Hello,

We sell household appliances from our own web shop and want to add a robot vacuum cleaner that also mops. Our customers live in flats with hard floors, rugs and pets. We plan on 100,000 a year.

The robot should sweep a strip at least 125 mm wide and wipe one at least 230 mm wide, at 0.25 m/s or more. We will advertise 3,000 Pa of suction and 1.2 hours at full suction, on no more than 50 W. It carries 0.25 kg of water and dust together, with room for at least 180 mL of dust.

It has to pass under furniture with 110 mm of clearance and stay inside a 370 mm circle, bristles aside. Empty, it should weigh no more than 3.2 kg. It must map rooms in the dark, turn round in any gap it has entered, notice what it bumps into, stop at stairs and cross thresholds of up to 10 mm.

It will use our existing station, which it enters nose first and where it parks within 7 mm. Two sprung contacts supply 20 V. They stand 90 mm apart, 116 mm ahead of the robot's centre, and meet faces 12 to 13 mm above the floor. The station sucks the dust out from below, through a port 165 mm wide and 45 mm long, centred 23 mm behind the robot's centre.

Returns hurt us most. The robot travels by parcel: our carton holds the shock of an 800 mm drop to 50 g. It may lie in a warehouse for six months and must then start when unpacked. Leaks and hair round the brush are the usual complaints, so owners must be able to clean whatever collects hair, dust or dirty water without tools.

It must comply with IEC 60335-2-2, and its battery with UN 38.3.

Kind regards,
Product management

The designer's answer:

**Loads that set the sizes**

1. **Weight and threshold.** I allow 2.8 kg empty, so 3.05 kg loaded, or 30 N. With almost all of it on the drive wheels, each carries 15 N. A 70 mm wheel meets a 10 mm step at a lever of √(35² − 25²) = 24.5 mm and needs 15 N × 24.5 mm = 0.37 N·m.

**Fitting everything under 110 mm**

2. **Round body, 330 mm across.** A body with a straight front would sweep corners better, but its own corners swing out and can lock it in a gap. The round one turns almost within its outline, as the axle lies only 4.5 mm behind the centre. A three-armed side brush reaches 41 mm past the rim to fetch dirt from corners.

3. **A laser scanner, ahead of the fan.** A camera would allow a flat lid but sees nothing under a dark bed. The scanner is 33 mm high and its cap adds 4 mm. Above the fan, whose top is at 77.5 mm, that makes 114.5 mm: too high. Above the battery and main board it ends at 98 mm. The cap slides back 1.5 mm onto two switches when low furniture catches it.

**Keeping the wheels on the floor**

4. **Each wheel on a sprung arm.** Fixed wheels lose grip when the belly rides on a rug's edge. These drop 25.7 mm. The spring pulls with about 11 N at a 45 mm lever, which gives 11 × 45 / 61 = 8 N at the wheel, and about 3 N when it hangs. The weight exceeds that, so on flat floor the arm rests against its upper stop.

5. **Four spur stages, 59.6:1.** The wheel turns at 83 rpm, or 0.305 m/s, with the motor at 4,970 rpm. At 0.25 N·m and 80% efficiency the motor gives 2.7 W of its 7 W. A current limit holds the peak near 0.45 N·m, above the 0.37 needed. The last mesh then carries 0.45 / 0.0116 = 39 N. With a form factor of 0.3 that is 39 / (4 × 0.8 × 0.3) = 41 MPa at the nylon pinion's root, close to what moist nylon bears once, so the limit must not be raised. Fatigue needs an endurance run, and a wider mesh if teeth crack. The side brush uses the same five gears, which makes three sets per robot.

**A brush that follows the floor and comes out by hand**

6. **Floating roller head.** A roller fixed in the chassis misses hollows and jams on pile. This one sinks 3 mm and rises 5.5 mm. It swings about its motor's axis, so the motor's 72 g do not press on the floor and its lead hardly moves. Three meshes give 7.25:1, hence 1,300 rpm at the roller from 9,430 rpm. At 0.06 N·m and 85% efficiency the motor gives 9.6 W of its 12 W.

7. **Guard without screws.** Two latches are pinched together, the guard swings off two hooks, and the roller lifts out with its hair.

**One mouth for sweeping and emptying**

8. **The station empties through the roller's mouth.** A separate door would add a seal that can leak suction. The mouth, 144 × 28 mm, lies within the station's port even when the robot parks 7 mm off. A silicone bellows joins the moving head to the bin, and the rubber flap in the bin's inlet swings both ways. The bin holds about 99 × 47 × 54 mm = 251 mL, less 40 mL for the filter.

**Water kept away from electronics**

9. **Bin and tank in one drawer at the rear.** Water lies round the bin, with the battery ahead of the axle as a counterweight. A tank in front would put both heavy loads on the caster. The lid is welded along ridges that melt, as a clipped lid would need a long gasket. The pump has a dry chamber and feeds four jets through forked channels of equal length.

10. **Mop carrier on rails.** It slides off to the rear. The cloth peels from hook tape for washing. Its front band rises 4 mm as a ramp, so that it does not catch on a rug. A small roller in the carrier catches the tail.

**Knocks, stairs and the warehouse**

11. **Half-ring bumper.** It moves 3 mm back and 2.5 mm to either side, and two light barriers sense it. Ramped stops turn a side knock into rearward travel. Three cliff sensors look down, one at the nose and one by each wheel.

12. **Battery.** Four 21700 cells, 14.4 V and 5 Ah, hold 72 Wh; 1.2 h at 50 W takes 60 Wh. At 50 g the 305 g pack pushes with 150 N, or 37 N on each of the cover's four screws; foam takes up its play. Switched off by its latching main switch, the robot draws under 0.1 mA.

**Making, at 100,000 a year**

- Chassis, the covers under it, head shell and ducts: ABS, injection moulded, with 2 mm general walls and draft. The battery cover is flame-retardant ABS.
- Bumper, upper shell, top cover and scanner cap: PC-ABS, moulded, for knocks.
- Gear cases, lids and wheel hubs: nylon with 30% glass, moulded, to hold the gear centres.
- Gears: acetal against nylon, moulded in wire-cut tooth rings.
- Tank and its lids: polycarbonate, moulded.
- Tyres: TPE moulded over the hubs. Side brush: TPU moulded over its bristles.
- Output shafts and caster stem: cold headed steel. Charging pads and bumper springs: stamped.
- Seals, cloth and foam pads: die cut or pressed.
- Bought: motors, fan, scanner, pump, battery pack, filter, bushes, pins, screws and all sensors but those for cliffs.

**Assembly and service**

1. Fit pads, cliff sensors, caster, light barriers, bumper springs and side brush drive to the chassis.
2. Screw in the head frame and motor cover.
3. Join head, bellows, bulkhead, deck and fan on the bench, where both ends of the bellows can be reached, and lower them in.
4. Screw in the wheel housings and fit the wheel modules from below. Hook the springs from above and close their slots with film.
5. Add battery, cover and main board. Plug in the leads, which have slack at the moving arms and head.
6. Slide in the tank. Plug in the scanner and keys through service loops, then close the shell with six screws.
7. Push on the bumper and screw on its strip. Screw spacer and screw to the side brush's shaft, snap the brush over them and add the mop.

The owner removes bin, filter, cloth, guard, roller and side brush by hand. The drive wheels need a screwdriver.

**Check against the brief**

- Size: met; 334 mm long, 330 mm wide, 98 mm high.
- Mass: 2.8 kg by estimate; to be weighed.
- Sweeping and wiping width: met; 141 mm over the tufts, 259 mm of cloth.
- Speed: met; 0.305 m/s at the wheel's rated 0.25 N·m.
- Suction: missed as drawn. The fan is rated at 3,000 Pa, but its 52 mm impeller at 18,000 rpm builds at most 1.2 × 49² = 2,900 Pa. It must be larger or faster, within the 50 W; pressure at the mouth to be tested.
- Power: met by a limit; the mean draw is to be tested. With every drive at rated load, fan 24.5, roller 12.2, wheels 8.6, side brush 2.2 and scanner 2 W make 49.5 W, and the pump's 1 W and the boards come on top. The main board therefore senses the battery's current and voltage and slows the roller before the total passes 50 W. Fan, wheels, side brush, scanner and pump take 38.3 W, which leaves 11.7 W for the roller and the boards. This may cost some pick-up on rugs.
- Running time: met when new, up to a mean draw of 72 / 1.2 = 60 W; the effect of ageing is to be tested.
- Payload and dust: met; about 250 mL of water to the brim and 210 mL of dust.
- Thresholds: missed with the mop on, otherwise to be tested. The torque suffices, but at 10 mm the tyre needs a grip of 24.5 / 25, about 1, unless its tread hooks the edge. The belly is also 10 mm up, and a narrow sill can rub the guard. Rubber seldom reaches a grip of 1, and staggered blocks would cover each other's gaps, so the tread's two rows stand in line and leave gaps right across, 4.9 mm wide and 1.4 mm deep. Trials on rounded sills must show whether that width and depth suffice or larger wheels are needed, and the tyres may run louder. With the mop on, a narrow 10 mm sill also catches the carrier's front, 6.4 mm up, so the carrier must be made to lift.
- Mapping in the dark, turning, bumps and stairs: provided for, except in low gaps; to be tested. The nose sweeps 2 × (167.7 + 4.5) = 344 mm as it turns, so the navigation keeps out of gaps narrower than this plus the scanner's error, and leaves them unswept. Between things too low for the scanner's beam, the robot must back out before it turns. That misses the brief, and only a body round about its axle would cure it: may it back out?
- Station: met; the 24 × 20 mm pads lie 12.5 mm up and cover the 7 mm parking error.
- Parcel drop: to be tested.
- Six months' storage: to be tested. The switched-off robot takes at most 0.1 mA × 4,380 h = 0.44 Ah, 9% of a full charge, and the cells' own discharge comes on top.
- Cleaning without tools: missed for the drive wheels, which screws hold, for the tail roller, whose hood is welded on, and for the caster's swivel, whose stem is headed inside the shell. Met for bin, filter, cloth and roller. A side brush held by a screw would need a screwdriver, so a lip in its hub, with a 4 mm hole, snaps over a 5 mm screw head on its shaft. That hold and the caster wheel's snap are to be tested. The tail hood must snap onto its carrier, firmly enough to bear the tail; its hooks have to be worked out and tested, and the model below doesn't have them yet. A drive wheel that comes off by hand would need a wider well and so a shorter roller: may the wheels keep their screws? The caster's stem must snap out too. Stem, tail hood, fan, the mop carrier's lift, a tail roller on the chassis and your answers on the wheels and on backing out hold up the release.
- Leaks: to be tested at the lid's weld, filler plug and pump.
- Standards: IEC 60335-2-2 and the battery's UN 38.3 to be tested.

One more fault stays open. With a full tank and no mop, I estimate the centre of mass only about 3 mm ahead of the axle, so the robot must then start gently. On a 10 mm sill the wheels' 2 × 0.37 N·m still beats the 30 N × 3 mm = 0.09 N·m that holds the nose down. The tail roller leaves with the mop, so the chassis needs its own.

design.py (build123d, millimetres) builds the pieces and their assembly, and ends with product, the parts list, where each made piece names the folder of its shop programs. Its other words: bodies: what moves as one, the first standing still; joins: how the copies of a body hold; joints: a tree, each at 0 in the pose drawn; stops: copies that meet at the end of a range; couples: gears, screws, belts and cables; followers: pushed along until they touch; rolls: how it runs on the floor; springs: their two ends; cables: drawn only; order: each copy with the way it comes from, and how far; show: about six seconds of the product at work; along: threaded on before the wire is fixed; bends: pressed aside as the other moves; limbs: a latch, tab or flap that bends as part of its piece; yearly: how many are made in a year; spec: the ratings, loads, sizes and flows of such a product; drives: what moves each axis; tools: tool points with their payload. Part 1 of 5:

FILE: design.py
"""Round robot vacuum and mop with a laser scanner. The nose points to +y, the robot's right is +x."""

import functools
import math

from build123d import *


def polar(r, angle, about=(0, 0)):
    return (about[0] + r * math.cos(math.radians(angle)), about[1] + r * math.sin(math.radians(angle)))


def both(*points):
    """Each point and its mirror image on the left."""
    return [(side * p[0], *p[1:]) for p in points for side in (1, -1)]


# ---------------------------------------------------------------- mouldings and screws
WALL, SKIN, RIB, DRAFT, SEAM_GAP = 2, 2.5, 1.6, 0.6, 0.2
SLOPE = math.tan(math.radians(DRAFT))
PILOT, CLEAR, HEAD_ROOM, BOSS = 1.7, 2.4, 4.6, 4.6  # for 2.2 thread-forming screws
BIG_PILOT, BIG_CLEAR, BIG_BOSS = 2.3, 3.8, 6  # for 2.9 thread-forming screws
LAND, LEAD_IN = 2.8, 0.4  # the part of a seat or journal that has no draft; the chamfer at its mouth

# ---------------------------------------------------------------- body
BODY_R, FRONT_R, BELLY_R, RAMP_R = 165, 151, 141.7, 128
RIM_WALL, RAMP_SLOPE = 2.4, 0.25
BELLY_Z, LEDGE_Z, SEAM_Z, ROOF_Z, TOP_Z = 10, 21, 45, 78, 83  # heights
FLOOR_Z, LEDGE_TOP, ROOF_TOP = BELLY_Z + WALL, LEDGE_Z + WALL, ROOF_Z + SKIN
LUG_Z = FLOOR_Z + RIB  # the covers' screw seats end here
TOP_ROUND, TOP_COVER_R = 6, 141
NOTCH_Y, NOTCH_SLOPE = -6.4, 0.395  # where the rim steps in for the bumper's ends
LABEL = (-48.3, 40.2, 36, 86)
GATE_AT, GATE_D, GATE_PIP = (0, 44), 5.4, 3.4
ROUND_WELL, ROUND_WELL_D, ROUND_WELL_Z = (-27.9, 138), 14, 25
TOWERS = [*both((148.8, -21.6, 8.8), (43.4, 135.3, 7.5)), *both((104, -108, 7.5))]  # x, y, bore
TOWER_Z, REGISTERS = 64, TOWERS[2:4]  # the front pair locates the upper shell
LEDGE_POCKETS = [(-2, 4.5), (27, 34), (66.5, 74)]  # degrees from +x, on both sides
VENT_ANGLES, VENT_WIDTH, VENT_Z = range(-20, -40, -2), 2.6, 64
FLOOR_RIBS, FLOOR_RIB_Z = [((BELLY_R + 10, y), (83, y)) for y in (-94, -122)] + [((x, -58), (x, -140)) for x in (104, 119)] + [((104, -66), (160, -66))], 34  # behind each wheel
TOP_SCREWS = both((60, 100), (105, -62))

# ---------------------------------------------------------------- charging pads and cliff sensors
PAD_AT, PAD_SIZE, PAD_R, PAD_T = (45.2, 116.5), (24, 20), 2.5, 0.5
PAD_TAB, PAD_TAB_Y, PAD_TAB_H, PAD_BEND_R, PAD_EYE = 4.8, 9.4, 8, 0.5, 1.6  # solder lugs with an eye for the lead
LAND_Z, LAND_X, LAND_Y = 12.5, (28, 62.2), 99.8
CLIFFS = [((0, 150.6), 0, 17.6), ((143.3, 27.3), -80, 13.6), ((-143.3, 27.3), 80, 13.6)]  # centre, turn, height; the one at the nose lies above the bumper's lower edge
CLIFF_SIZE, CLIFF_RIM, CLIFF_H, CLIFF_DEPTH = (29.6, 7.4), 1.3, 4.8, 7.4
CLIFF_SLOT, NOSE_SKID_X = (-4, 4, -3.5, 2), (14.9, 16.4)  # the slot passes a three-way JST ZH plug
LENS_SIZE, LENS_X, LENS_T = (9.3, 3.6), 5.6, 1.2
CLIFF_PEG_X, CLIFF_PEG_Y, CLIFF_PEG, CLIFF_BOARD_T = 12.2, -0.9, 1.4, 1

# ---------------------------------------------------------------- gears
SHIFT, BACKLASH = 0.3, 0.16  # in modules
PINION_TEETH = 12
STAGES = [(0.5, 34), (0.6, 38), (0.7, 33), (0.8, 29)]  # module and teeth of each stage's wheel, 59.6 to 1 in all
CENTRES = [m * (PINION_TEETH + z) / 2 for m, z in STAGES]
LOW, MID, HIGH = (0.3, 3.5), (3.9, 7.3), (7.7, 11.7)  # the three planes of gears, above a case's floor
CASE_FLOOR, CASE_RIM, CASE_ROOM, CASE_TOP, CASE_WALL = -1.8, 10.4, 12, 13.6, 1.9
GEAR_PIN, GEAR_PIN_L, GEAR_BORE, GEAR_WEB = 2, 12, 2.15, 1.6
PIN_GRIP, PIN_SLIP, PIN_VENT = GEAR_PIN - 0.02, GEAR_PIN + 0.12, 1.2  # a pin's knurl, 2.15 over its teeth, bites in its seat whatever the moulding's scatter
LOW_PIN, HIGH_PIN = -1.4, 0.8  # where the pins begin; each lies between two shoulders
PIN_BOSS, PIN_BOSS_TOP, SPIGOT_H, SPIGOT_T = 3.8, 1.6, 2, 1.3  # the low pins' seats rise into their gears; the lid's spigot
SHAFT_D, SHAFT_FLATS, SHAFT_PLAY, BUSH_D, BUSH_L, SHORT_BUSH_L = 6, 4, 0.1, 9, 10, 4
HUB_END, HEAD_HUB_TOP = -12, 3.2  # the free ends of the bushes' hubs
SHAFT_STEP, SHAFT_END, DOG_END = -12.3, -17.1, -9
SHAFT_HEX, KNURL_D, KNURL_Z, SHAFT_TAP, SHAFT_DRILL = 5, 5, (0.15, 7.5), (2.5, 5), (2.05, 6)  # steel output shaft; diameter and depth of its tapped hole
IDLER_BUSH, IDLER_TOP = (5, 5), 9.7
MOTOR_D, MOTOR_SHAFT, MOTOR_NOSE, MOTOR_PITCH, MOTOR_REACH = 24.4, 2, 6.4, 17, 9.6
WHEEL_MOTOR_L, BRUSH_MOTOR_L = 30.8, 18.5
BIG_MOTOR_D, BIG_MOTOR_L, BIG_MOTOR_SHAFT, BIG_MOTOR_NOSE, BIG_MOTOR_PITCH = 27.7, 38, 2.3, 10, 16
MOTOR_SCREW_ANGLE, PINION_Z = 80, (MID[0] - 0.1, CASE_FLOOR + MOTOR_REACH + 0.8)


def train(start, angles, steps):
    """The centres of a gear train, from its output to its motor."""
    centres = [start]
    for angle, step in zip(angles, steps):
        centres.append(polar(step, angle, centres[-1]))
    return centres


# ---------------------------------------------------------------- wheels; places on an arm are (y, z)
WHEEL_D, WHEEL_X, WHEEL_W = 70, 97.5, 18
TREADS, TREAD_L, TREAD_W, TREAD_H, HUB_D, HUB_DOME = 20, 6.1, 7.5, 1.4, 63, 1.2
AXLE, PIVOT, ARM_DROP = (-4.5, WHEEL_D / 2), (56.3, 23.5), 24
ARM_X = 118.1  # the inner face of the arm's floor
ARM_ANGLES = (12, 25, 32, -60)
ARM_TRAIN = train(AXLE, ARM_ANGLES, CENTRES[::-1])
ARM_EARS = [(-20.4, 42), (8, 19.8), (-10, 51.6)]
HORN, SPRING_X, SPRING_PEG_Y = (52, 68.5), 125.1, -22
WHEEL_SPRING_D, WHEEL_SPRING_WIRE, SPRING_BAR_D = 6.5, 0.7, 3.6
SPRING_SLOT, SPRING_COVER_T = (SPRING_X - 4.2, SPRING_X + 4.2, -26.2, 58), 0.3
PIVOT_D, PIVOT_L, PIVOT_X, PIVOT_BOSS, PIVOT_LUG_X = 3, 35, 99.5, 6.8, 104
WELL_X, WELL_STEP_X, WELL_OUT_X = 95.6, 120, 134.7
WELL_REAR, WELL_STEP_Y, WELL_FRONT = -45.8, -27, 33.1
COVER_X, COVER_REAR, COVER_LEDGE_Y, COVER_FRONT = 72.6, 19.1, 43.7, 64.7
COVER_SCREWS, LEDGE_SCREW = [(87.9, 24.4), (85.9, 59.5)], (138.3, 48)
HOOD_Z, HOOD_TOP, HOOD_WALL, HOOD_OUT_X = 27, 75, 2.2, 135.4
HOOD_SCREWS = [(108, -52.5), (112, 71.5)]
SWITCH_AT, SWITCH_SIZE, SWITCH_Z, SWITCH_LEVER, SWITCH_PINS, SWITCH_PITCH = (106, 38), (12.8, 5.8, 6.5), 17, 3.5, 3.5, 5.08

# ---------------------------------------------------------------- roller head; places on its gearbox are (y, z)
ROLLER_X, ROLLER_R, ROLLER_HALF, CORE_D, CORE_BORE = -2.6, 18.6, 71.8, 16, 10
ROLLER = (-28.5, ROLLER_R)
TUFTS, TUFT_D, TUFT_PITCH, TUFT_TWIST, TUFT_LEAD = 17, 3, 4.05, 6.8, 21  # to each side of the V's tip
BLADE_T, BLADE_NOTCH, BLADE_HALF, ROWS = 1.2, 4, 70.4, 3
TUFT_HOLE, CORE_HOLE_DEPTH, STUD_D, STUD_HEAD, STUDS = 2.95, 4.1, 2, 2.8, (-15, -10.5, -6, -1.5, 1.5, 6, 10.5, 15)  # the blades' studs count in tuft pitches
ROLLER_PINION, IDLER_TEETH = 11, 20
HEAD_ANGLES = (50, 12, -12)
HEAD_TRAIN = train(ROLLER, HEAD_ANGLES, (CENTRES[3], STAGES[2][0] * ((STAGES[2][1] + IDLER_TEETH) / 2 - SHIFT), STAGES[2][0] * ((IDLER_TEETH + ROLLER_PINION) / 2 + SHIFT)))
HINGE, HEAD_SINK, HEAD_FLOAT, TRUNNION_D, CRADLE_X = HEAD_TRAIN[-1], -4.5, 7.8, 4.4, (86.3, 89.3)
HEAD_HOOK, HEAD_HOOK_D = (ROLLER[0], 22), 4
HEAD_BOX_X = 72.4  # the inner face of the gearbox's floor
HEAD_EARS = [(-31.5, 41.2), (-2, 48.2), (-7.5, 15.4)]
CHAMBER_R, SHELL_WALL, CHAMBER_LEFT, SHELL_LEFT = 19.6, 1.8, -75, -86
SHELL_SCREWS = [polar(24, angle, ROLLER) for angle in (122, 168)]
THROAT_W, THROAT_H, THROAT_Z, THROAT_Y, BEAD_Y, COLLAR_Y = 76, 11, 26.5, -55, -58, -59.5
CAP_SIZE, CAP_X, PLUG_L, STUB_D, STUB_L, STUB_DEPTH = 13, (-83.6, -75.6), 8.6, 3, 16, 7.4
FRAME, FRAME_WINDOW, FRAME_SLOT = (-91.2, 93, -73.7, 2), (-88.6, 89.5, -68.8, 0), (-77.6, 78.5, -71)
FRAME_SCREWS, FRAME_LUG_R, FRAME_TOP = [(-94.7, -59.2), (96.2, -59.2), (-51.2, 5.5)], 4.2, 16.93
MOTOR_COVER, MOTOR_COVER_STEP = (-3, 81.3, 0, 27.6), 25.5
MOTOR_COVER_SCREWS = [(3.6, 5.2), (56.1, 17.7)]
GUARD, GUARD_REAR, GUARD_Z, GUARD_TOP = (-87.6, 88.2, -66.8, -2), -69.2, 2.4, 17.5
MOUTH, SCRAPER_Y, SCRAPER_SEAT_Y, GUARD_RISE = (-74.4, 69.4, -37.3, -9), -45.7, -41.4, 8
SCRAPER_X, SCRAPER_Z, SCRAPER_T = (MOUTH[0] + 0.2, MOUTH[1] - 0.2), GUARD_Z + 0.6, 1.3
SCRAPER = [(SCRAPER_Y + 0.1, SCRAPER_Z), (SCRAPER_SEAT_Y + 1, SCRAPER_Z), (MOUTH[2], 1.5), (MOUTH[2], 0.3), (SCRAPER_SEAT_Y + 1, SCRAPER_Z - SCRAPER_T), (SCRAPER_Y + 0.1, SCRAPER_Z - SCRAPER_T)]
SKID_RIBS, SKID_RIB_Y, SKID_MARKS, SKID_MARK_Y = (-83.7, -78, 76.2, 81.7), (-24.6, -16), (-84.3, 84.9), (-63.4, -52.1)
LATCH_Y, LATCH_W, KNOB_X, LATCH_TRAVEL = -63.3, 7.6, (37.6, 42.8), 4  # x counts from the roller's middle
LATCH_POCKET, LATCH_POCKET_Z, LATCH_SHELF, LATCH_COVER_Z = (33.6, 52.6, -67.9, -54), 12.5, 14, 16
LATCH_BOLT_X, LATCH_END_X, LATCH_SEAT_X, LATCH_SPRING_D, LATCH_WIRE = 52, 26, 12, 4, 0.4
GUARD_HOOKS, HOOK_ROOT_Z, HOOK_PLAY, GUARD_KEYS, GUARD_KEY_Y = (-50, 20), 6.8, 0.3, (-66, 60), -51.05

# ---------------------------------------------------------------- air way
DECK_Z, DECK_T, DECK_HUMP, DECK_HUMP_Z, DECK_FRONT = 45.5, 2, (29, 90, -54, 26), 52.8, 27.6
DECK_TOP = DECK_Z + DECK_T
DECK_LEGS, DECK_LEG_Z, DECK_SCREWS, APRON_Z = [(-64, 15), (-27, 18)], 19, both((91, -82)), 26
BULKHEAD_Y, BULKHEAD_HALF = (-77.5, -75.5), 83
INLET_Z, OUTLET_Z, OUTLET_HALF = 36.5, (48.5, 68.5), 44
FILTER_FRAME, FILTER_FLANGE, BELLOWS_FLANGE, BELLOWS_FLANGE_T = 1.5, 1.2, 3.6, 0.9
GASKET, GASKET_T, OVERTRAVEL = (-48.5, 48.5, 25.5, 72.5), 0.8, 0.5
LIP_H, LIP_T, LIP_FLARE = 4.2, 0.9, 1.6  # the gasket's lips, of 40 Shore A, are drawn free; the tank lays them over by about 1
FILTER_DEPTH, PLEAT_DEPTH, PLEAT_PITCH, PREFILTER_T = 24, 20, 1.25, 4
BELLOWS = [(THROAT_Y - 0.4, THROAT_Z, -0.2, 1.8), (BEAD_Y + 0.5, THROAT_Z, -0.2, 1.8), (BEAD_Y + 0.1, THROAT_Z, 0.75, 0.85), (COLLAR_Y - 0.6, THROAT_Z, 0.75, 0.85), (COLLAR_Y - 5, THROAT_Z + 2.6, 1.6, 0.7),
           (BULKHEAD_Y[1] + 5, INLET_Z - 2.8, 0, 0.7), (BULKHEAD_Y[1] + 0.6, INLET_Z, 0, 0.9), (BULKHEAD_Y[0], INLET_Z, 0, 0.9)]  # y, z, swell and wall of each section
FAN_AT, FAN_D, FAN_Z, FAN_H, FAN_EYE, FAN_SCREW_R = (-17, -28), 64, 57, 20.5, 30, 38
FAN_SCREWS = [polar(FAN_SCREW_R, angle, FAN_AT) for angle in (0, 80, 180)]
DUCT_R, DUCT_TOP, DUCT_REAR_Y, DUCT_REAR_TOP, FAN_SEAL_T = FAN_SCREW_R - BOSS / 2 - 0.2, 55.6, -64, 72, 2
FAN_MOUTH_X, SILENCER = -61.5, (-88, -78, -66, -36)

# ---------------------------------------------------------------- side brush
BRUSH, BRUSH_R, BRUSH_ANGLE, BRUSH_ARMS = (99.2, 89.4), 74, 13.5, 3
DISH_R, DISH_FLAT_R, DISH_Z, DISH_RING = 31.5, 24, 17, (13.8, 15.5)
BRUSH_HUB_R, BRUSH_FACE_R, BRUSH_CAP_D, BRUSH_Z, BRUSH_RIM_Z, BRUSH_LUG_R = 13, 7.8, 7.2, 6, 7.8, 15.6
BRUSH_SPACER = (3.8, 1.2)  # diameter and length; it holds the screw's head off the shaft, and the hub's lip snaps in between
SLEEVE_R, SLEEVE_SIZE, BRISTLE_SIZE, BRISTLE_ROOT, BRUSH_DROOP, BRUSH_APEX = 31, (5.6, 3.2), (4.2, 1.6), 14, 15, 12
BRUSH_BOX_Z, BRUSH_ANGLES = 26.5, (165, 150, 175, 130)
BRUSH_TRAIN = train(BRUSH, BRUSH_ANGLES, CENTRES[::-1])
BRUSH_EARS, BRUSH_FEET = [(97, 106.6), (68, 83.8), (31.6, 106.2)], [(81, 116), (44, 91.5)]

# ---------------------------------------------------------------- caster
CASTER, CASTER_WELL_R, CASTER_R, CASTER_TRAIL, CASTER_Z = (0, 118.2), 24.5, 23.2, 8.5, 8
CASTER_WHEEL = (25, 21, 19)  # diameter, width, diameter at its edges
CASTER_AXLE_L, CASTER_FLAT_R, CASTER_RIBS = 28, 17.8, (-8.8, 0, 8.8)
CASTER_ROOF, CASTER_BOSS_TOP, STEM_D, STEM_FOOT, STEM_HEAD = 36, 45, 4, 28, (7, 1.5)

# ---------------------------------------------------------------- bumper
BUMPER_AT, BUMPER_END, BUMPER_WALL, BUMPER_TRAVEL, BUMPER_SWAY = (0, 2.7), -6, 2.6, 3, 2.5
STRIP_Z, STRIP_TOP, STRIP_IN_R, CAP_IN_R = 17.5, 20.5, 147.5, 144.5
STRIP_SCREWS = both(*[polar(159.3, angle) for angle in (1.3, 22.5, 54, 76.3)])
CAP_RIBS = (30, 37, 44.5)
BUMPER_TOP, BUMPER_BOSS_TOP = TOP_Z - TOP_ROUND, 28.5
WINDOW_HALF, WINDOW_Z, WINDOW_R, WINDOW_LAP = 146, (37.5, 50), 3, 1.5
FLAG_AT, FLAG_TURN, FLAG_W, FLAG_Z = (67.4, 128.9), 45, 6.4, (29, 30.8)  # the middle of a flag's slanted tip
BARRIER_SCREW, BARRIER_PEG, BARRIER_Z, BARRIER_H = (75.5, 120.5), (63.5, 125), 25, 9.6
STOP_X, STOP_Y, STOP_RAMP, NOSE_Y, NOSE_RIB = (FRONT_R + BUMPER_SWAY, 156.7), 7.9, 30, 156, 2
LEAF_AT, LEAF_TURN, LEAF_T, LEAF_W, LEAF_Z = polar(155, 31), -63.5, 0.5, 7, 28.8  # the tips press half ahead and half aside, and so centre the bumper
LEAF_GAP, LEAF_GRIP, LEAF_L, LEAF_TIP, LEAF_TIP_ANGLE = 4, 8, 36, 4, 35
SENSOR_ANGLES, SENSOR_SIZE = (90, 32), (14, 6.6)

# ---------------------------------------------------------------- battery, boards, scanner, keys
BATTERY, BATTERY_H, BATTERY_PAD_T = (-71, 71, 34.5, 78), 22, 1.5  # four 21700 cells
BATTERY_SCREWS, BATTERY_EAR_Z, BATTERY_COVER_TOP = both((22, 30.1), (22, 83.2)), 19, 36.8
BOARD_AT, BOARD_SIZE, BOARD_Z, BOARD_T = (0, 59), (140, 60), 41.6, 1.6
BOARD_SCREWS = both((56, 44), (56, 74))
SOCKETS = {"left cliff": (-63, 85), "left barrier": (-54, 85), "battery": (-42.5, 84), "charge": (-31.2, 84.5), "keys": (-20, 85), "nose cliff": (18, 85), "nose sensor": (27, 85),
           "side brush": (36, 84.5), "right barrier": (45, 85), "wall sensor": (54, 85), "right cliff": (63, 85), "right wheel": (65.5, 59), "left wheel": (-65.5, 59),
           "fan": (-6, 33.5), "scanner": (6.5, 33), "roller": (20, 33.5), "speaker": (40, 33), "tank": (49, 33), "mop": (59, 33)}  # on the main board
SCANNER, SCANNER_D, SCANNER_Z, SCANNER_HEAD_D, SCANNER_HEAD_TOP = (0, 58), 70, (61, 76), 58, 94
SCANNER_SCREWS, SCANNER_EAR_Z = [polar(43, angle, SCANNER) for angle in (-20, 50, 130, 200)], 71
TURRET_R, TURRET_COLLAR_Z, TURRET_TOP = 42, 85, 98
PILLARS, PILLAR_D, PILLAR_FOOT, CAP_TRAVEL = [polar(35.2, angle, SCANNER) for angle in (45, 135, 270)], 5.4, 3.8, 1.5
CAP_FOOT_Z = TURRET_COLLAR_Z - WALL - 0.2
FINGER_AT, FINGER_SIZE, FINGER_Z = (35, SCANNER[1]), (4, 2.4), 78.5  # the cap's fingers press two switches
CAP_SWITCH_AT, CAP_SWITCH_SIZE, PLUNGER_D = (FINGER_AT[0], SCANNER[1] - 7), (5, 6, 4), 2
KEY_SOCKET, CAP_SOCKET, CLIFF_LEAD_Y = (0, -7), (12, -7), -1.4  # on their boards
KEY_Y, KEY_X, KEY_D, KEY_SCREW_X, KEY_BOARD, KEY_BOARD_Z = 126, 9, 12, 21, (50, 22), 70.2
SPEAKER_R, SPEAKER_ANGLE, SPEAKER_Z, SPEAKER_D, SPEAKER_H = 152, -29, 54.5, 28, 5  # behind the right vents

# ---------------------------------------------------------------- bin and tank
BAY_HALF, BAY_LEDGE_X, BAY_FRONT, BAY_TOP = 81, 71.5, -82, 76
TANK_HALF, TANK_FRONT, TANK_R, TANK_Z, TANK_TOP = 80.6, -80.3, 164.6, 14.4, 71
TANK_FLOOR, LID_TOP = TANK_Z + SKIN, TANK_TOP + WALL
BIN_HALF, BIN_REAR, PUMP_REAR, RUNNER_X = 50, -130, -120.5, 77.5
FILTER_Y, BIN_MOUTH_Y = TANK_FRONT - 1.35, (BIN_REAR + 1.2, TANK_FRONT - SKIN - 2)
LID_SEAL_T, BIN_LID_Z, BIN_LID_T, BIN_LID_BARB, BIN_LID_SPRING = 1.5, LID_TOP + 1.1, 1.5, 0.5, 16
FINGER_CUP, FINGER_CUP_Z = (-40, -18, -152, -135.5), 64  # under the tab of the bin's lid
DIRECTOR_H, DIRECTOR_W = 0.35, 0.64  # the ridge that melts when the tank's lid is welded on
PUMP_AT, PUMP_SIZE, PUMP_Z, PUMP_SCREW_Y, NOZZLE_D = (65, -102), (20, 22, 34), 23.5, 14.5, 4
PUMP_INLET, HOSE_D, HOSE_NOTCH, GROMMET_T = (6.2, -8), 3.4, 6, 3
GROMMET_AT = (PUMP_AT[0] + PUMP_INLET[0], PUMP_REAR - RIB / 2, TANK_TOP - HOSE_NOTCH / 2)
CONTACT_AT, CONTACT_SIZE = (65, 62), (17, 5)  # x, z
CONTACT_PITCH, CONTACT_D, CONTACT_TAIL, CONTACT_HEAD, CONTACT_FLANGE = 3.2, 1.5, 3.5, 0.2, 0.8
CONTACTS = [(k * CONTACT_PITCH, 0) for k in range(-2, 3)]
FILLER_AT, FILLER_D, FILLER_VENT = (-65, -110), 16, 0.8
CATCH_HALF, CATCH_Y, CATCH_Z, CATCH_TRAVEL, CATCH_SPRING_D, CATCH_WIRE = 7.5, (-148.7, -139.7), 41, 4, 6, 0.5
CATCH_SPRING_Y, CATCH_TAB_Z, CATCH_PLAY, FLAP_T = sum(CATCH_Y) / 2, (45, 48), 0.4, 0.5
GRIP_HALF, GRIP_Y, GRIP_Z, GRIP_LIP = 13, CATCH_Y[0] - 0.5 - RIB, CATCH_TAB_Z[0] - CATCH_TRAVEL - 0.3, 4.5  # the finger pocket round the latch's paddle
DRIPS, DRIP_LANES, DRIP_GROOVE, DRIP_D, DRIP_PLATE_T = both((20, -110), (60, -110)), (-102, -106, -110), (1.2, 1), 1, 1

# ---------------------------------------------------------------- mop
CLOTH_T, CLOTH_FRONT, CLOTH_HALF, CLOTH_R, CLOTH_CORNER, BAND_W = 3, -79, 130, 164.8, (122.8, -110), 10.4
CLOTH_NOTCH, CLOTH_NOTCH_Y = 27, -147.3
CARRIER_FRONT, CARRIER_TOP, CARRIER_RIM, CARRIER_FLOOR = -73.9, 9.6, 1, 2
WING = [(109, -73.9), (143, -66.4, 5), (148.3, -72, 3), (141, -85.8), (128, -85.8), (128, -77), (109, -77)]
TAIL_Y, TAIL_WHEEL, TAIL_AXLE_L = -155.4, (11, 8.2, 8.4), 14
TAIL_SEAT_Z = (TAIL_WHEEL[0] + GEAR_PIN) / 2 + 0.05
RAIL_Y, DETENT_Y, DETENT_T, DETENT_H, RAIL_FLARE = (-138, -108), -95, 1.5, 0.9, 3
PILE_T, BAND_T, BAND_RISE, BAND_REAR = 4, 2, 4, CLOTH_FRONT - BAND_W  # the floor presses the cloth from PILE_T to CLOTH_T; the band rises as a ramp
BAND_TILT = math.degrees(math.atan2(BAND_RISE, BAND_W))
TAPE_SIZE, TAPE_T, BAND_TAPES, CLOTH_TAPES, FUNNEL_D = (56, 8), 0.8, (-100, -35, 35, 100), both((35, -128)), 8
MAGNET_AT, MAGNET_D, MAGNET_H, MOP_SENSOR_SIZE, MOP_SENSOR_Z = (94.5, -94.5), 6, 4, (8, 3, 6), 14.6


# ================================================================ sketches and features
ACROSS = Plane.YZ  # sketch (y, z), extrude along +x
FACING = Plane.XZ  # sketch (x, z), extrude along -y


def rect(x0, x1, y0, y1, r=0):
    with BuildSketch() as s:
        with Locations(((x0 + x1) / 2, (y0 + y1) / 2)):
            RectangleRounded(abs(x1 - x0), abs(y1 - y0), r) if r else Rectangle(abs(x1 - x0), abs(y1 - y0))
    return s.sketch


def patch(size, at=(0, 0), r=0, grow=0):
    """A rectangle by its size and centre."""
    w, h = size[0] / 2 + grow, size[1] / 2 + grow
    return rect(at[0] - w, at[0] + w, at[1] - h, at[1] + h, r)


def disc(d, at=(0, 0)):
    with BuildSketch() as s:
        with Locations(tuple(at[:2])):
            Circle(d / 2)
    return s.sketch


def discs(d, places):
    return [disc(d, at) for at in places]


def outline(points):
    """A polygon; a third number rounds that corner."""
    with BuildSketch() as s:
        Polygon([p[:2] for p in points], align=None)
        for x, y, r in (p for p in points if len(p) == 3):
            fillet(s.vertices().sort_by_distance((x, y, 0))[0], r)
    return s.sketch


def belt(circles, grow=0):
    """The outline of a belt drawn tight round circles (x, y, r)."""
    circles = [(x, y, r + grow) for x, y, r in circles]

    def leaving(a, b):  # the outward normal of the tangent from a to b
        return math.degrees(math.atan2(b[1] - a[1], b[0] - a[0]) - math.acos((a[2] - b[2]) / math.dist(a[:2], b[:2])))

    here, normal, runs = min(circles, key=lambda c: c[1] - c[2]), -90.001, []
    while True:
        there = min((c for c in circles if math.dist(c[:2], here[:2]) > abs(c[2] - here[2])), key=lambda c: (leaving(here, c) - normal) % 360)
        if runs and (here, there) == runs[0][:2]:
            break
        normal = leaving(here, there)
        runs.append((here, there, normal))
        here = there
    with BuildSketch() as s:
        with BuildLine():
            for (a, b, n), (_, _, m) in zip(runs, runs[1:] + runs[:1]):
                Line(polar(a[2], n, a), polar(b[2], n, b))
                ThreePointArc(polar(b[2], n, b), polar(b[2], n + (m - n) % 360 / 2, b), polar(b[2], m, b))
        make_face()
    return s.sketch


def link(a, b, width):
    return belt([(*a[:2], width / 2), (*b[:2], width / 2)])


def sector(r0, r1, a0, a1):
    return (disc(2 * r1) - disc(2 * r0)) & outline([(0, 0), polar(2 * r1, a0), polar(2 * r1, (a0 + a1) / 2), polar(2 * r1, a1)])


def hexagon(across):
    return outline([polar(across / math.sqrt(3), angle) for angle in range(0, 360, 60)])


def grown(plan, by):
    with BuildSketch() as s:
        add(plan)
        offset(amount=by, kind=Kind.INTERSECTION)
    return s.sketch


def pair(*plans):
    """Each sketch or solid and its mirror image on the left."""
    return [p for plan in plans for p in (plan, plan.mirror(Plane.YZ))]


def prism(plans, z0, z1, lean=DRAFT, on=Plane.XY):
    """Sketches extruded from z0 to z1, their sides drafted inward by lean."""
    way, solids = Vector(0, 0, z1 - z0), []
    for face in (f for plan in (plans if isinstance(plans, list) else [plans]) for f in plan.faces()):
        solid = Solid.extrude(Pos(0, 0, z0) * face, way)
        if lean:
            solid = solid.draft([f for f in solid.faces() if abs(f.normal_at().Z) < 0.5], Plane((0, 0, z0), z_dir=way), lean)
        solids.append(on.location * solid)
    return solids


def pad(plans, z0, z1, lean=DRAFT, on=Plane.XY):
    add(prism(plans, z0, z1, lean, on))


def pocket(plans, z0, z1, lean=DRAFT, on=Plane.XY):
    add(prism(plans, z0, z1, lean, on), mode=Mode.SUBTRACT)


def holes(d, places, z0, z1, on=Plane.XY):
    pocket(discs(d, places), z0, z1, 0, on)


def pilots(places, z0, z1):
    """Deep holes for thread-forming screws, which enter at z0."""
    pocket(discs(PILOT + 0.05, places), z0, z1)


def seat(d, at, z0, z1):
    """A bore that keeps its size along a land at z0, and opens toward z1."""
    knee = z0 + math.copysign(LAND, z1 - z0)
    holes(d, [at], z0, knee)
    pocket(disc(d, at), knee, z1, -DRAFT)


def turned(points, at=(0, 0)):
    """A profile of (r, z) revolved about an upright axis."""
    return Pos(*at[:2]) * Rot(0, 0, -90) * Solid.revolve(Plane.XZ.location * outline(points).face(), 360, Axis.Z)


def lead_in(d, places, z, way, size=LEAD_IN):
    """Chamfers the mouths of holes that run from z upward (way 1) or downward (-1)."""
    cut(*[turned([(0, z), (d / 2 + size, z), (d / 2 - 0.1, z + way * (size + 0.1)), (0, z + way * (size + 0.1))], at) for at in places])


def cut(*solids):
    add(list(solids), mode=Mode.SUBTRACT)


def keep(*solids):
    add(list(solids), mode=Mode.INTERSECT)


def left_hand(part):
    with BuildPart() as p:
        add(part)
        mirror(about=Plane.YZ, mode=Mode.REPLACE)
    return p.part


def screw_seats(places):
    """Counterbored seats in a cover of the belly."""
    pad(discs(7.4, places), FLOOR_Z - 0.5, LUG_Z)
    pocket(discs(7.8, places), LUG_Z, LUG_Z + 6, -DRAFT)
    pocket(discs(HEAD_ROOM, places), BELLY_Z - 1, FLOOR_Z)
    holes(CLEAR, places, FLOOR_Z, LUG_Z)


# ================================================================ chassis and covers
def front_zone(r, back=0):
    """What lies outside radius r, ahead of the two steps in the rim."""
    edge = [(x, NOTCH_Y - back - NOTCH_SLOPE * (abs(x) - BELLY_R)) for x in (-200, -130, 130, 200)]
    return outline([*edge, (200, 200), (-200, 200)]) - disc(2 * r)


def wheel_well():
    return outline([(WELL_X, WELL_REAR, 1.5), (WELL_STEP_X, WELL_REAR, 3), (WELL_STEP_X, WELL_STEP_Y, 2), (WELL_OUT_X, WELL_STEP_Y), (WELL_OUT_X, WELL_FRONT + 1), (WELL_X, WELL_FRONT + 1)])


def cover_plan(right):
    """The right cover is notched for the motor cover."""
    corner = [(COVER_X, MOTOR_COVER_STEP, 2), (MOTOR_COVER[1], MOTOR_COVER_STEP), (MOTOR_COVER[1], COVER_REAR)] if right else [(COVER_X, COVER_REAR, 1.2)]
    return outline([*corner, (WELL_X + 0.4, COVER_REAR), (WELL_X + 0.4, WELL_FRONT, 2.5), (135.6, WELL_FRONT), (132.7, COVER_LEDGE_Y), (148, COVER_LEDGE_Y), (141, COVER_FRONT), (COVER_X, COVER_FRONT, 1.2)])


def frame_plan():
    x0, x1, y0, y1 = FRAME
    lugs = [link(at, (at[0], y1 - 5) if at[1] > y1 else (0.9 * at[0], at[1]), 2 * FRAME_LUG_R) for at in FRAME_SCREWS]
    return outline([(x0, y0), (x1, y0), (x1, y1, 3), (x0, y1, 3)]) + lugs


def motor_cover_plan():
    x0, x1, y0, y1 = MOTOR_COVER
    return outline([(x0, y0), (x1, y0), (x1, MOTOR_COVER_STEP + 0.1), (COVER_X + 0.1, MOTOR_COVER_STEP + 0.1), (COVER_X + 0.1, y1), (x0, y1, 1)])


def hood_plan(inset=0):
    x0, x1, x2 = WELL_X - HOOD_WALL + inset, WELL_STEP_X + HOOD_WALL - inset, HOOD_OUT_X - inset
    y0, y1, y2 = WELL_REAR - HOOD_WALL + inset, WELL_STEP_Y - HOOD_WALL + inset, COVER_FRONT + HOOD_WALL - inset
    return outline([(x0, y0, 3.3 - inset), (x1, y0, 4.8 - inset), (x1, y1), (x2, y1), (x2, 58.6 - 0.2 * inset), (131.4 - 0.7 * inset, y2), (x0, y2, 3.3 - inset)])


def land_plan(grow=0):
    (x0, x1), y0 = LAND_X, LAND_Y - grow
    land = outline([(x0 - grow, y0, 6 + grow), (x1 + grow, y0, 6 + grow), (x1 + grow, 112 - grow, 5 - grow), (84, 118 - grow), (70, 141), (12, 141), (x0 - grow, 131, 14)])
    return land & disc(2 * BELLY_R - 2 * WALL - 1)


def cliff_plan(grow=0):
    w, h = CLIFF_SIZE[0] / 2 + grow, CLIFF_SIZE[1] / 2 + grow
    return outline([(-w, -h, 0.6 + max(grow, 0)), (w, -h, 0.6 + max(grow, 0)), (w, h, 3.6 + grow), (-w, h, 3.6 + grow)])


def at_cliffs(plan):
    """The plan at each cliff sensor, with the height of that sensor's face."""
    return [(Pos(*at) * Rot(0, 0, turn) * plan, z) for at, turn, z in CLIFFS]


def dish(grow=0):
    run = (DISH_R - DISH_FLAT_R) / (DISH_Z - BELLY_Z)
    flat = DISH_FLAT_R + 0.42 * grow
    return turned([(0, BELLY_Z - 2), (flat + run * (DISH_Z + grow - BELLY_Z + 2), BELLY_Z - 2), (flat, DISH_Z + grow, 4 + grow), (0, DISH_Z + grow)], BRUSH)


@functools.cache
def belly():
    """The tub from which the chassis and the wheel covers are cut."""
    ramp = lambda r: BELLY_Z + RAMP_SLOPE * (r - RAMP_R)
    inner_r, rise = BODY_R - RIM_WALL, (SEAM_Z - LEDGE_Z) * SLOPE
    with BuildPart() as room:
        add(turned([(0, FLOOR_Z), (RAMP_R - 0.2, FLOOR_Z), (inner_r, ramp(inner_r) + WALL + 0.05), (inner_r + rise, SEAM_Z + 1), (0, SEAM_Z + 1)]))
        pocket(front_zone(BELLY_R - WALL, RIM_WALL), BELLY_Z, LEDGE_TOP)
        pocket(front_zone(FRONT_R - RIM_WALL, RIM_WALL), BELLY_Z, SEAM_Z + 2)
        pocket(rect(-BAY_HALF - 2.8, BAY_HALF + 2.8, -180, FRAME[2] - 0.5), BELLY_Z, SEAM_Z + 2)
        pocket(pair(land_plan(1.2)), BELLY_Z, LAND_Z + PAD_T + WALL, 12)
        cut(dish(WALL))
    with BuildPart() as p:
        add(turned([(0, BELLY_Z), (RAMP_R, BELLY_Z), (BODY_R - 1, ramp(BODY_R - 1)), (BODY_R, LEDGE_Z), (BODY_R - rise, SEAM_Z), (0, SEAM_Z)]))
        pocket(front_zone(BELLY_R), LEDGE_Z, BELLY_Z - 1, -DRAFT)
        pocket(front_zone(FRONT_R), LEDGE_Z, LEDGE_TOP, 0)
        pocket(front_zone(FRONT_R), LEDGE_TOP, SEAM_Z + 1, -DRAFT)
        pad(rect(-BAY_HALF - 2.8, BAY_HALF + 2.8, -180, -90) & disc(2 * BODY_R - 3), LEDGE_Z, BELLY_Z)  # keels under the bin's bay
        pocket(pair(land_plan()), BELLY_Z - 0.5, LAND_Z, 15)
        cut(dish())
        cut(room.part)
    return p.part


def standing(*features):
    """Bosses and walls (sketches, top) that rise from the tub's uneven floor."""
    with BuildPart() as ground:
        add(turned([(0, 0), (BODY_R, 0), (BODY_R, BELLY_Z + 1 + RAMP_SLOPE * (BODY_R - RAMP_R)), (RAMP_R, BELLY_Z + 1), (0, BELLY_Z + 1)]))
        add([*prism(front_zone(BELLY_R - 1, 1), 1, LEDGE_Z + 1, 0), *prism(pair(land_plan(0.6)), BELLY_Z, LAND_Z + PAD_T + 1, 13), dish(1)])
    return [piece for plans, top in features for solid in prism(plans, BELLY_Z, top) for piece in solid.cut(ground.part).solids()]

def make_chassis():
    x0, x1, y0, y1 = BATTERY
    leaf = Pos(*LEAF_AT) * Rot(0, 0, LEAF_TURN)
    openings = [cover_plan(True) + wheel_well(), (cover_plan(False) + wheel_well()).mirror(Plane.YZ), frame_plan() + motor_cover_plan()]
    lugs = [*both(*COVER_SCREWS), *MOTOR_COVER_SCREWS, *FRAME_SCREWS]
    lug_plans = [link(COVER_SCREWS[0], (COVER_SCREWS[0][0], 17), 5.2) + link(COVER_SCREWS[0], (74, 24.4), 4) + link((74, 24.4), (69, 30.5), 4),
                 link(COVER_SCREWS[0], (COVER_SCREWS[0][0], 17), 5.2).mirror(Plane.YZ), *pair(link(COVER_SCREWS[1], (74.4, COVER_SCREWS[1][1]), 5.2)),
                 link(MOTOR_COVER_SCREWS[0], (-4, 6.5), 5.2), link(MOTOR_COVER_SCREWS[1], (MOTOR_COVER_SCREWS[1][0], 28.5), 5.2),
                 *[disc(2 * FRAME_LUG_R + 3.2, at) - rect(FRAME[0] - 0.1, FRAME[1] + 0.1, FRAME[2], FRAME[3] + 0.1) for at in FRAME_SCREWS]]
    braces = [*pair(link(COVER_SCREWS[0], (COVER_SCREWS[0][0], HINGE[0] + 4), RIB), link(COVER_SCREWS[1], (x1 + 1.3, COVER_SCREWS[1][1]), RIB)),  # they tie the lugs to the cradles and the battery's wall
              link(MOTOR_COVER_SCREWS[0], (-14, 8.2), RIB), link(MOTOR_COVER_SCREWS[1], (MOTOR_COVER_SCREWS[1][0], y0 - 1.3), RIB)]
    posts = [(DECK_LEGS + BATTERY_SCREWS, DECK_LEG_Z), (both(*HOOD_SCREWS), HOOD_Z), (both(BARRIER_SCREW, BARRIER_PEG), BARRIER_Z), (BRUSH_FEET, BRUSH_BOX_Z + CASE_FLOOR)]
    nose_at, _, nose_z = CLIFFS[0]
    skid = prism(outline([(139.6, 13.2), (140.7, 13.2), (150.5, nose_z + 0.1), (150.5, 19), (139.9, 19)]), 14, 17, 0, ACROSS)[0] & prism(rect(*NOSE_SKID_X, 139, 151), nose_z + 1.5, BELLY_Z)[0]
    knee = (STOP_X[0] - 0.1, STOP_Y)
    stop = outline([polar(-4, STOP_RAMP, knee), knee, (STOP_X[1], STOP_Y), (STOP_X[1], STOP_Y + 3), (FRONT_R - 1.5, STOP_Y + 3)])
    root = (NOSE_RIB / 2 + 0.1, NOSE_Y)
    cheek = outline([root, (root[0], NOSE_Y - 0.1), (5, NOSE_Y - 0.1), (5, polar(3, STOP_RAMP, root)[1]), polar(3, STOP_RAMP, root)])
    ledge_ramp = prism(outline([(RAIL_Y[0] + 3, FLOOR_Z), (RAIL_Y[0] - 10, FLOOR_Z - 1.4), (RAIL_Y[0] - 10, FLOOR_Z)]), -BAY_HALF, BAY_HALF, 0, ACROSS)[0]
    ledge_ramp &= prism(rect(-RUNNER_X + 1.2, RUNNER_X - 1.2, -180, -100), FLOOR_Z, BELLY_Z, 25)[0]
    with BuildPart() as p:
        add(belly())
        add([*standing((disc(2 * CASTER_WELL_R + 2 * WALL, CASTER), CASTER_ROOF + WALL),
                       (disc(ROUND_WELL_D + 2 * RIB, ROUND_WELL), ROUND_WELL_Z + WALL),
                       ([disc(bore + 2 * RIB, (x, y)) for x, y, bore in TOWERS], TOWER_Z + WALL),
                       (discs(8, DECK_SCREWS), DECK_Z),
                       (Rot(0, 0, SPEAKER_ANGLE) * rect(SPEAKER_R - SKIN, SPEAKER_R, -12, 12), SPEAKER_Z + 11),
                       (pair(*[link(*rib, RIB + 0.1) & disc(2 * BODY_R - 3) for rib in FLOOR_RIBS]), FLOOR_RIB_Z),
                       (pair(hood_plan(-0.6) & rect(WELL_X - HOOD_WALL, 140, -60, WELL_FRONT - 14.5)), HOOD_Z),  # seats of the wheel housings
                       (pair(rect(BAY_HALF, BULKHEAD_HALF + 2.4, BULKHEAD_Y[0] - 2.2, FRAME[2] - 0.5)), SEAM_Z),  # jambs of the bulkhead
                       (pair(rect(*CRADLE_X, HINGE[0] - 4.6, HINGE[0] + 4.6)), HINGE[1] + TRUNNION_D / 2 + 0.2),  # cradles of the floating head
                       (rect(x0 - 1.9, x1 + 1.9, y0 - 1.9, y1 + 1.9, 3) - rect(x0 - 0.3, x1 + 0.3, y0 - 0.3, y1 + 0.3, 1.4), BATTERY_EAR_Z),
                       ([rect(x - 1.5, x + 1.5, y, y0 - 1 if y < y0 else y1 + 1) for x, y in BATTERY_SCREWS], BATTERY_EAR_Z),
                       *[(discs(BOSS + 0.3, places), top) for places, top in posts]),
             *prism(disc(STEM_D + 4, CASTER), CASTER_ROOF + 1, CASTER_BOSS_TOP),
             *prism(disc(2 * DISH_RING[1], BRUSH), DISH_Z + WALL, DISH_Z - 1.5),  # hair ring round the side brush
             *prism(disc(2 * DISH_RING[1], BRUSH) - disc(2 * BELLY_R - 2), DISH_Z + WALL, LEDGE_Z + 0.5, 0),
             *prism(link(polar(15, 153, BRUSH), polar(27, 149.5, BRUSH), 1.2), DISH_Z + 0.5, DISH_Z - 2.5, 0),  # wiper rib
             *[socket for plan, z in at_cliffs(cliff_plan(CLIFF_RIM + 0.1) + rect(-16.1, 16.1, -5.9, 0)) for socket in prism(plan, LEDGE_Z, z)],
             *prism(rect(-16, 16, 141, 146), LEDGE_Z, nose_z),
             *prism(Pos(*nose_at) * (cliff_plan(CLIFF_RIM + 0.2) + rect(-16.3, 16.3, -7, 0)), LEDGE_Z + 1, nose_z + CLIFF_DEPTH + WALL),
             *pair(skid),  # the sides of the nose's socket run down as ramps, which lift the nose over a sill
             *prism(rect(-16.2, 16.2, 149, NOSE_Y, 3.4) + pair(cheek), LEDGE_Z, LEDGE_TOP, 0)])  # the bumper's rear stop is a shallow V, which guides it home in a knock from ahead
        cut(*prism(rect(-BAY_HALF, BAY_HALF, -180, FRAME[2]) + rect(-BULKHEAD_HALF - 0.2, BULKHEAD_HALF + 0.2, BULKHEAD_Y[0] - 0.05, FRAME[2]), FLOOR_Z, SEAM_Z + 1, -DRAFT),  # bay of the bin
            *prism(rect(-BAY_LEDGE_X, BAY_LEDGE_X, -180, BAY_FRONT) + pair(rect(70, BAY_LEDGE_X + 0.8, DETENT_Y - 2.2, DETENT_Y + 2.2)), BELLY_Z, FLOOR_Z, 0),
            *prism(pair(outline([(BAY_LEDGE_X - 1, RAIL_Y[0] + 3), (BAY_LEDGE_X + RAIL_FLARE + 1, RAIL_Y[0] - 12), (BAY_LEDGE_X - 1, RAIL_Y[0] - 12)])), BELLY_Z - 1, FLOOR_Z, 0),  # the ledges flare and ramp at their ends, for the mop carrier
            ledge_ramp,
            *prism([disc(2 * CASTER_WELL_R, CASTER)], BELLY_Z - 1, CASTER_ROOF),
            *prism(disc(ROUND_WELL_D, ROUND_WELL), BELLY_Z, ROUND_WELL_Z),
            *prism([disc(bore, (x, y)) for x, y, bore in TOWERS], BELLY_Z, TOWER_Z),
            *prism(discs(5, DECK_SCREWS), BELLY_Z - 1, DECK_Z - 7),
            *[socket for plan, z in at_cliffs(cliff_plan(0.05)) for socket in prism(plan, z - 0.5, z + CLIFF_DEPTH)],
            *prism(disc(2 * DISH_RING[0], BRUSH), DISH_Z - 2, DISH_Z, 0),
            *prism(disc(2 * DISH_RING[0] - 1, BRUSH), DISH_Z + WALL, LEDGE_TOP + 1, -DRAFT),
            *prism(pair(wheel_well() + rect(WELL_X, WELL_OUT_X, 0, WELL_FRONT + 1)), BELLY_Z - 1, HOOD_Z + 1),
            *prism(openings, BELLY_Z - 1, LEDGE_TOP))
        add([*prism(lug_plans, LUG_Z, LUG_Z + WALL, 0),  # lugs above the covers, and what follows
             *[foot for solid in prism(lug_plans + braces, FLOOR_Z - 0.5, LUG_Z, 0) for foot in solid.cut(*prism(openings, BELLY_Z - 1, LEDGE_TOP)).solids()],
             *prism(discs(BOSS, lugs), LUG_Z + 1, DECK_LEG_Z),
             *prism(braces, LUG_Z, DECK_LEG_Z - 0.3, 0),
             *prism(pair(link(LEDGE_SCREW, (141.5, 41), 5)), LEDGE_TOP, LEDGE_TOP + WALL, 0),
             *prism(pair(link(LEDGE_SCREW, (LEDGE_SCREW[0] + 1.6, LEDGE_SCREW[1] + 0.6), BOSS)), LEDGE_TOP + 1, LEDGE_TOP + 6),
             *prism(rect(-BULKHEAD_HALF - 1, BULKHEAD_HALF + 1, BULKHEAD_Y[1] + 0.1, FRAME[2] - 0.3), FLOOR_Z - 1, FLOOR_Z + 2.5, 0),
             *prism(pair(stop), LEDGE_Z, LEDGE_Z + 6),  # the bumper's forward stops; their ramps centre it, and turn a knock from aside rearward
             *prism(pair(leaf * rect(-LEAF_GRIP - 1, 3.5, -6.2, 2.7, 1) - disc(2 * FRONT_R - 2)), LEDGE_Z, LEDGE_TOP, 0),  # shelves, rests and posts of its springs
             *prism(pair(leaf * rect(-LEAF_GRIP + 3, -LEAF_GRIP + 4.6, -6, 2.6) - disc(2 * FRONT_R - 2)), LEDGE_TOP, LEAF_Z),
             *prism(pair(leaf * (link((0, 0), (-LEAF_GRIP, 0), LEAF_GAP + 0.1) & rect(-LEAF_GRIP, 5, -5, 5))), LEDGE_TOP, LEAF_Z + LEAF_W, 0)])
        cut(*[slot for plan, z in at_cliffs(rect(*CLIFF_SLOT)) for slot in prism(plan, z + CLIFF_DEPTH, SEAM_Z + 1, -DRAFT)],  # ways for the cliff sensors' leads and plugs
            *prism(discs(BIG_CLEAR, TOWERS), TOWER_Z, TOWER_Z + WALL, 0),
            *prism(discs(BIG_BOSS + 0.4, REGISTERS), TOWER_Z + WALL - 0.6, TOWER_Z + WALL, 0),
            *prism(disc(STEM_D + 0.2, CASTER), CASTER_ROOF, CASTER_BOSS_TOP, 0),
            *prism(disc(BUSH_D + 4.4, BRUSH), DISH_Z, DISH_Z + WALL, 0),
            *prism(discs(PILOT, lugs), LUG_Z, DECK_LEG_Z, 0),
            *prism(discs(PILOT, both(LEDGE_SCREW)), LEDGE_TOP, LEDGE_TOP + 6, 0),
            *prism(discs(PILOT, DECK_SCREWS), DECK_Z - 7, DECK_Z, 0),
            *[hole for places, top in posts for hole in prism(discs(PILOT, places), top, top - 6, 0)],
            *prism(link(HINGE, (HINGE[0], 45), TRUNNION_D + 0.2), -CRADLE_X[1] - 1, CRADLE_X[1] + 1, 0, ACROSS),
            *prism(pair(patch((FLAG_W + 2 * BUMPER_SWAY + 2, 14), (FLAG_AT[0], 134.6))), LEDGE_TOP, SEAM_Z + 1, -DRAFT),
            *prism([Rot(0, 0, angle) * rect(145, 155, -SENSOR_SIZE[0] / 2, SENSOR_SIZE[0] / 2) for angle in SENSOR_ANGLES], SEAM_Z - SENSOR_SIZE[1], SEAM_Z + 1, -DRAFT),
            *prism(patch((6, 1.4), ((FRAME[0] + FRAME[1]) / 2, FRAME[2])), BELLY_Z, FLOOR_Z - 0.3, 0),  # room for the head frame's gate mark
            *prism(rect(*LABEL, 2.5) - disc(GATE_PIP, GATE_AT), BELLY_Z, BELLY_Z + 0.5, 0),
            *prism(disc(GATE_D, GATE_AT) - disc(GATE_PIP, GATE_AT), BELLY_Z, BELLY_Z + 0.7, 0),
            *prism(pair(patch(PAD_SIZE, PAD_AT, PAD_R + 0.15, 0.15)), LAND_Z - 1, LAND_Z + PAD_T, 0),
            *prism(pair(*[patch((PAD_TAB, PAD_T), (PAD_AT[0], PAD_AT[1] + side * PAD_TAB_Y), grow=0.45) for side in (1, -1)]), LAND_Z, LAND_Z + 4, 0),
            *prism(pair(*[sector(BELLY_R + 0.4, FRONT_R - 1.5, *angles) for angles in LEDGE_POCKETS]), LEDGE_Z - 0.1, LEDGE_Z + 0.7, 0))
    return p.part


def wheel_cover(right):
    y, z = PIVOT
    outboard, inside = ARM_X + CASE_RIM + 0.4, prism(disc(2 * (BELLY_R - WALL + 0.3)), BELLY_Z, SEAM_Z, 0)
    with BuildPart() as p:
        add(belly() if right else belly().mirror(Plane.YZ))
        keep(*prism(grown(cover_plan(right), -SEAM_GAP), BELLY_Z - 1, LEDGE_TOP))
        add([prism(disc(d, PIVOT) & rect(0, 100, 0, LEDGE_Z + 1), 123, end, 0, ACROSS)[0] - inside for d, end in ((10.8, outboard + 1.8), (PIVOT_BOSS, 138.6))])  # humps under the arm's lug and its pin
        pad(rect(outboard - 0.1, 135.8, y - 3.5, y + 3.5) - disc(2 * BELLY_R - 3), LEDGE_TOP - 0.5, z + PIVOT_BOSS / 2)
        pad(rect(outboard - 0.2, outboard + 1.4, y - 3.6, y - 0.8), LUG_Z + 0.6, z + PIVOT_BOSS / 2)
        pocket(link(PIVOT, (y, 40), PIVOT_BOSS + 1), 120, outboard - 0.25, 0, ACROSS)
        pad(rect(PIVOT_LUG_X - 3.4, PIVOT_LUG_X - 0.1, y - 3.6, y + 3.6), FLOOR_Z - 0.5, z + PIVOT_BOSS / 2)
        dropped = Pos(*PIVOT) * Rot(0, 0, ARM_DROP) * Pos(-y, -z) * arm_room(CASE_WALL)
        add(prism(rect(ARM_X + CASE_FLOOR, ARM_X, WELL_FRONT + 1, WELL_FRONT + 9), FLOOR_Z - 0.5, HOOD_Z)[0] - prism(dropped, ARM_X - 3, ARM_X + 1, 0, ACROSS))  # the hanging arm lies on this rib
        add(standing((rect(COVER_SCREWS[1][0] + 2, outboard + 2, y - 0.7, y + 0.7), DECK_LEG_Z), (rect(ARM_X - 1.6, ARM_X - 0.2, WELL_FRONT + 8, y), SWITCH_Z)))  # ribs under the pivot and to the arm's stop
        pad(patch(SWITCH_SIZE, SWITCH_AT, grow=RIB), FLOOR_Z - 0.5, SWITCH_Z + 4)  # cradle of the drop switch
        pocket(patch(SWITCH_SIZE, SWITCH_AT, grow=0.05), SWITCH_Z, SWITCH_Z + 4, -DRAFT)
        pocket(patch((SWITCH_SIZE[0] + 2, SWITCH_SIZE[1] - 2), (SWITCH_AT[0] - 1.5, SWITCH_AT[1])), FLOOR_Z, SWITCH_Z + 4, -DRAFT)
        holes(PIVOT_D - 0.05, [PIVOT], PIVOT_X, PIVOT_X + PIVOT_L, ACROSS)
        screw_seats(COVER_SCREWS)
        pocket(link(COVER_SCREWS[1], (70, COVER_SCREWS[1][1]), 5.6), LUG_Z, LUG_Z + 6, 0)
        pad(disc(6.6, LEDGE_SCREW), LEDGE_Z + 0.5, LEDGE_Z - RIB, 0)
        pocket(disc(HEAD_ROOM, LEDGE_SCREW), BELLY_Z, LEDGE_Z + 0.4)
        holes(CLEAR, [LEDGE_SCREW], LEDGE_Z, LEDGE_TOP)
    return p.part


def make_right_wheel_cover():
    return wheel_cover(True)


def make_left_wheel_cover():
    return left_hand(wheel_cover(False))


def make_head_frame():
    x0, x1, y0, y1 = FRAME_WINDOW
    with BuildPart() as p:
        pad(grown(frame_plan(), -SEAM_GAP), BELLY_Z, FLOOR_Z, 0)
        pad([rect(x0 - 1.8, x0, y0 - 2, y1 - 2), rect(x1, x1 + 1.8, y0 - 2, y1 - 2)], FLOOR_Z, FRAME_TOP)  # the head's hooks rest on these
        pad(rect(x0, MOTOR_COVER[0] - 1, y1, y1 + 1.6), FLOOR_Z, FLOOR_Z + 3)
        screw_seats(FRAME_SCREWS)
        pocket(rect(*FRAME_WINDOW) + rect(*FRAME_SLOT, y1) + rect(MOTOR_COVER[0] - SEAM_GAP, MOTOR_COVER[1] + SEAM_GAP, y1 - 1, 10), BELLY_Z, LUG_Z + 4, 0)
    return p.part


def make_motor_cover():
    x0, x1, y0, y1 = MOTOR_COVER
    with BuildPart() as p:
        pad(grown(motor_cover_plan(), -SEAM_GAP), BELLY_Z, FLOOR_Z, 0)
        pad(rect(8, 68, y0 + SEAM_GAP, y0 + SEAM_GAP + RIB), FLOOR_Z, FLOOR_Z + 3)
        screw_seats(MOTOR_COVER_SCREWS)
        pocket(rect(x0, x1, FRAME[3] - 0.2, FRAME[3] + 0.2), BELLY_Z, BELLY_Z + 0.2, 0)
    return p.part
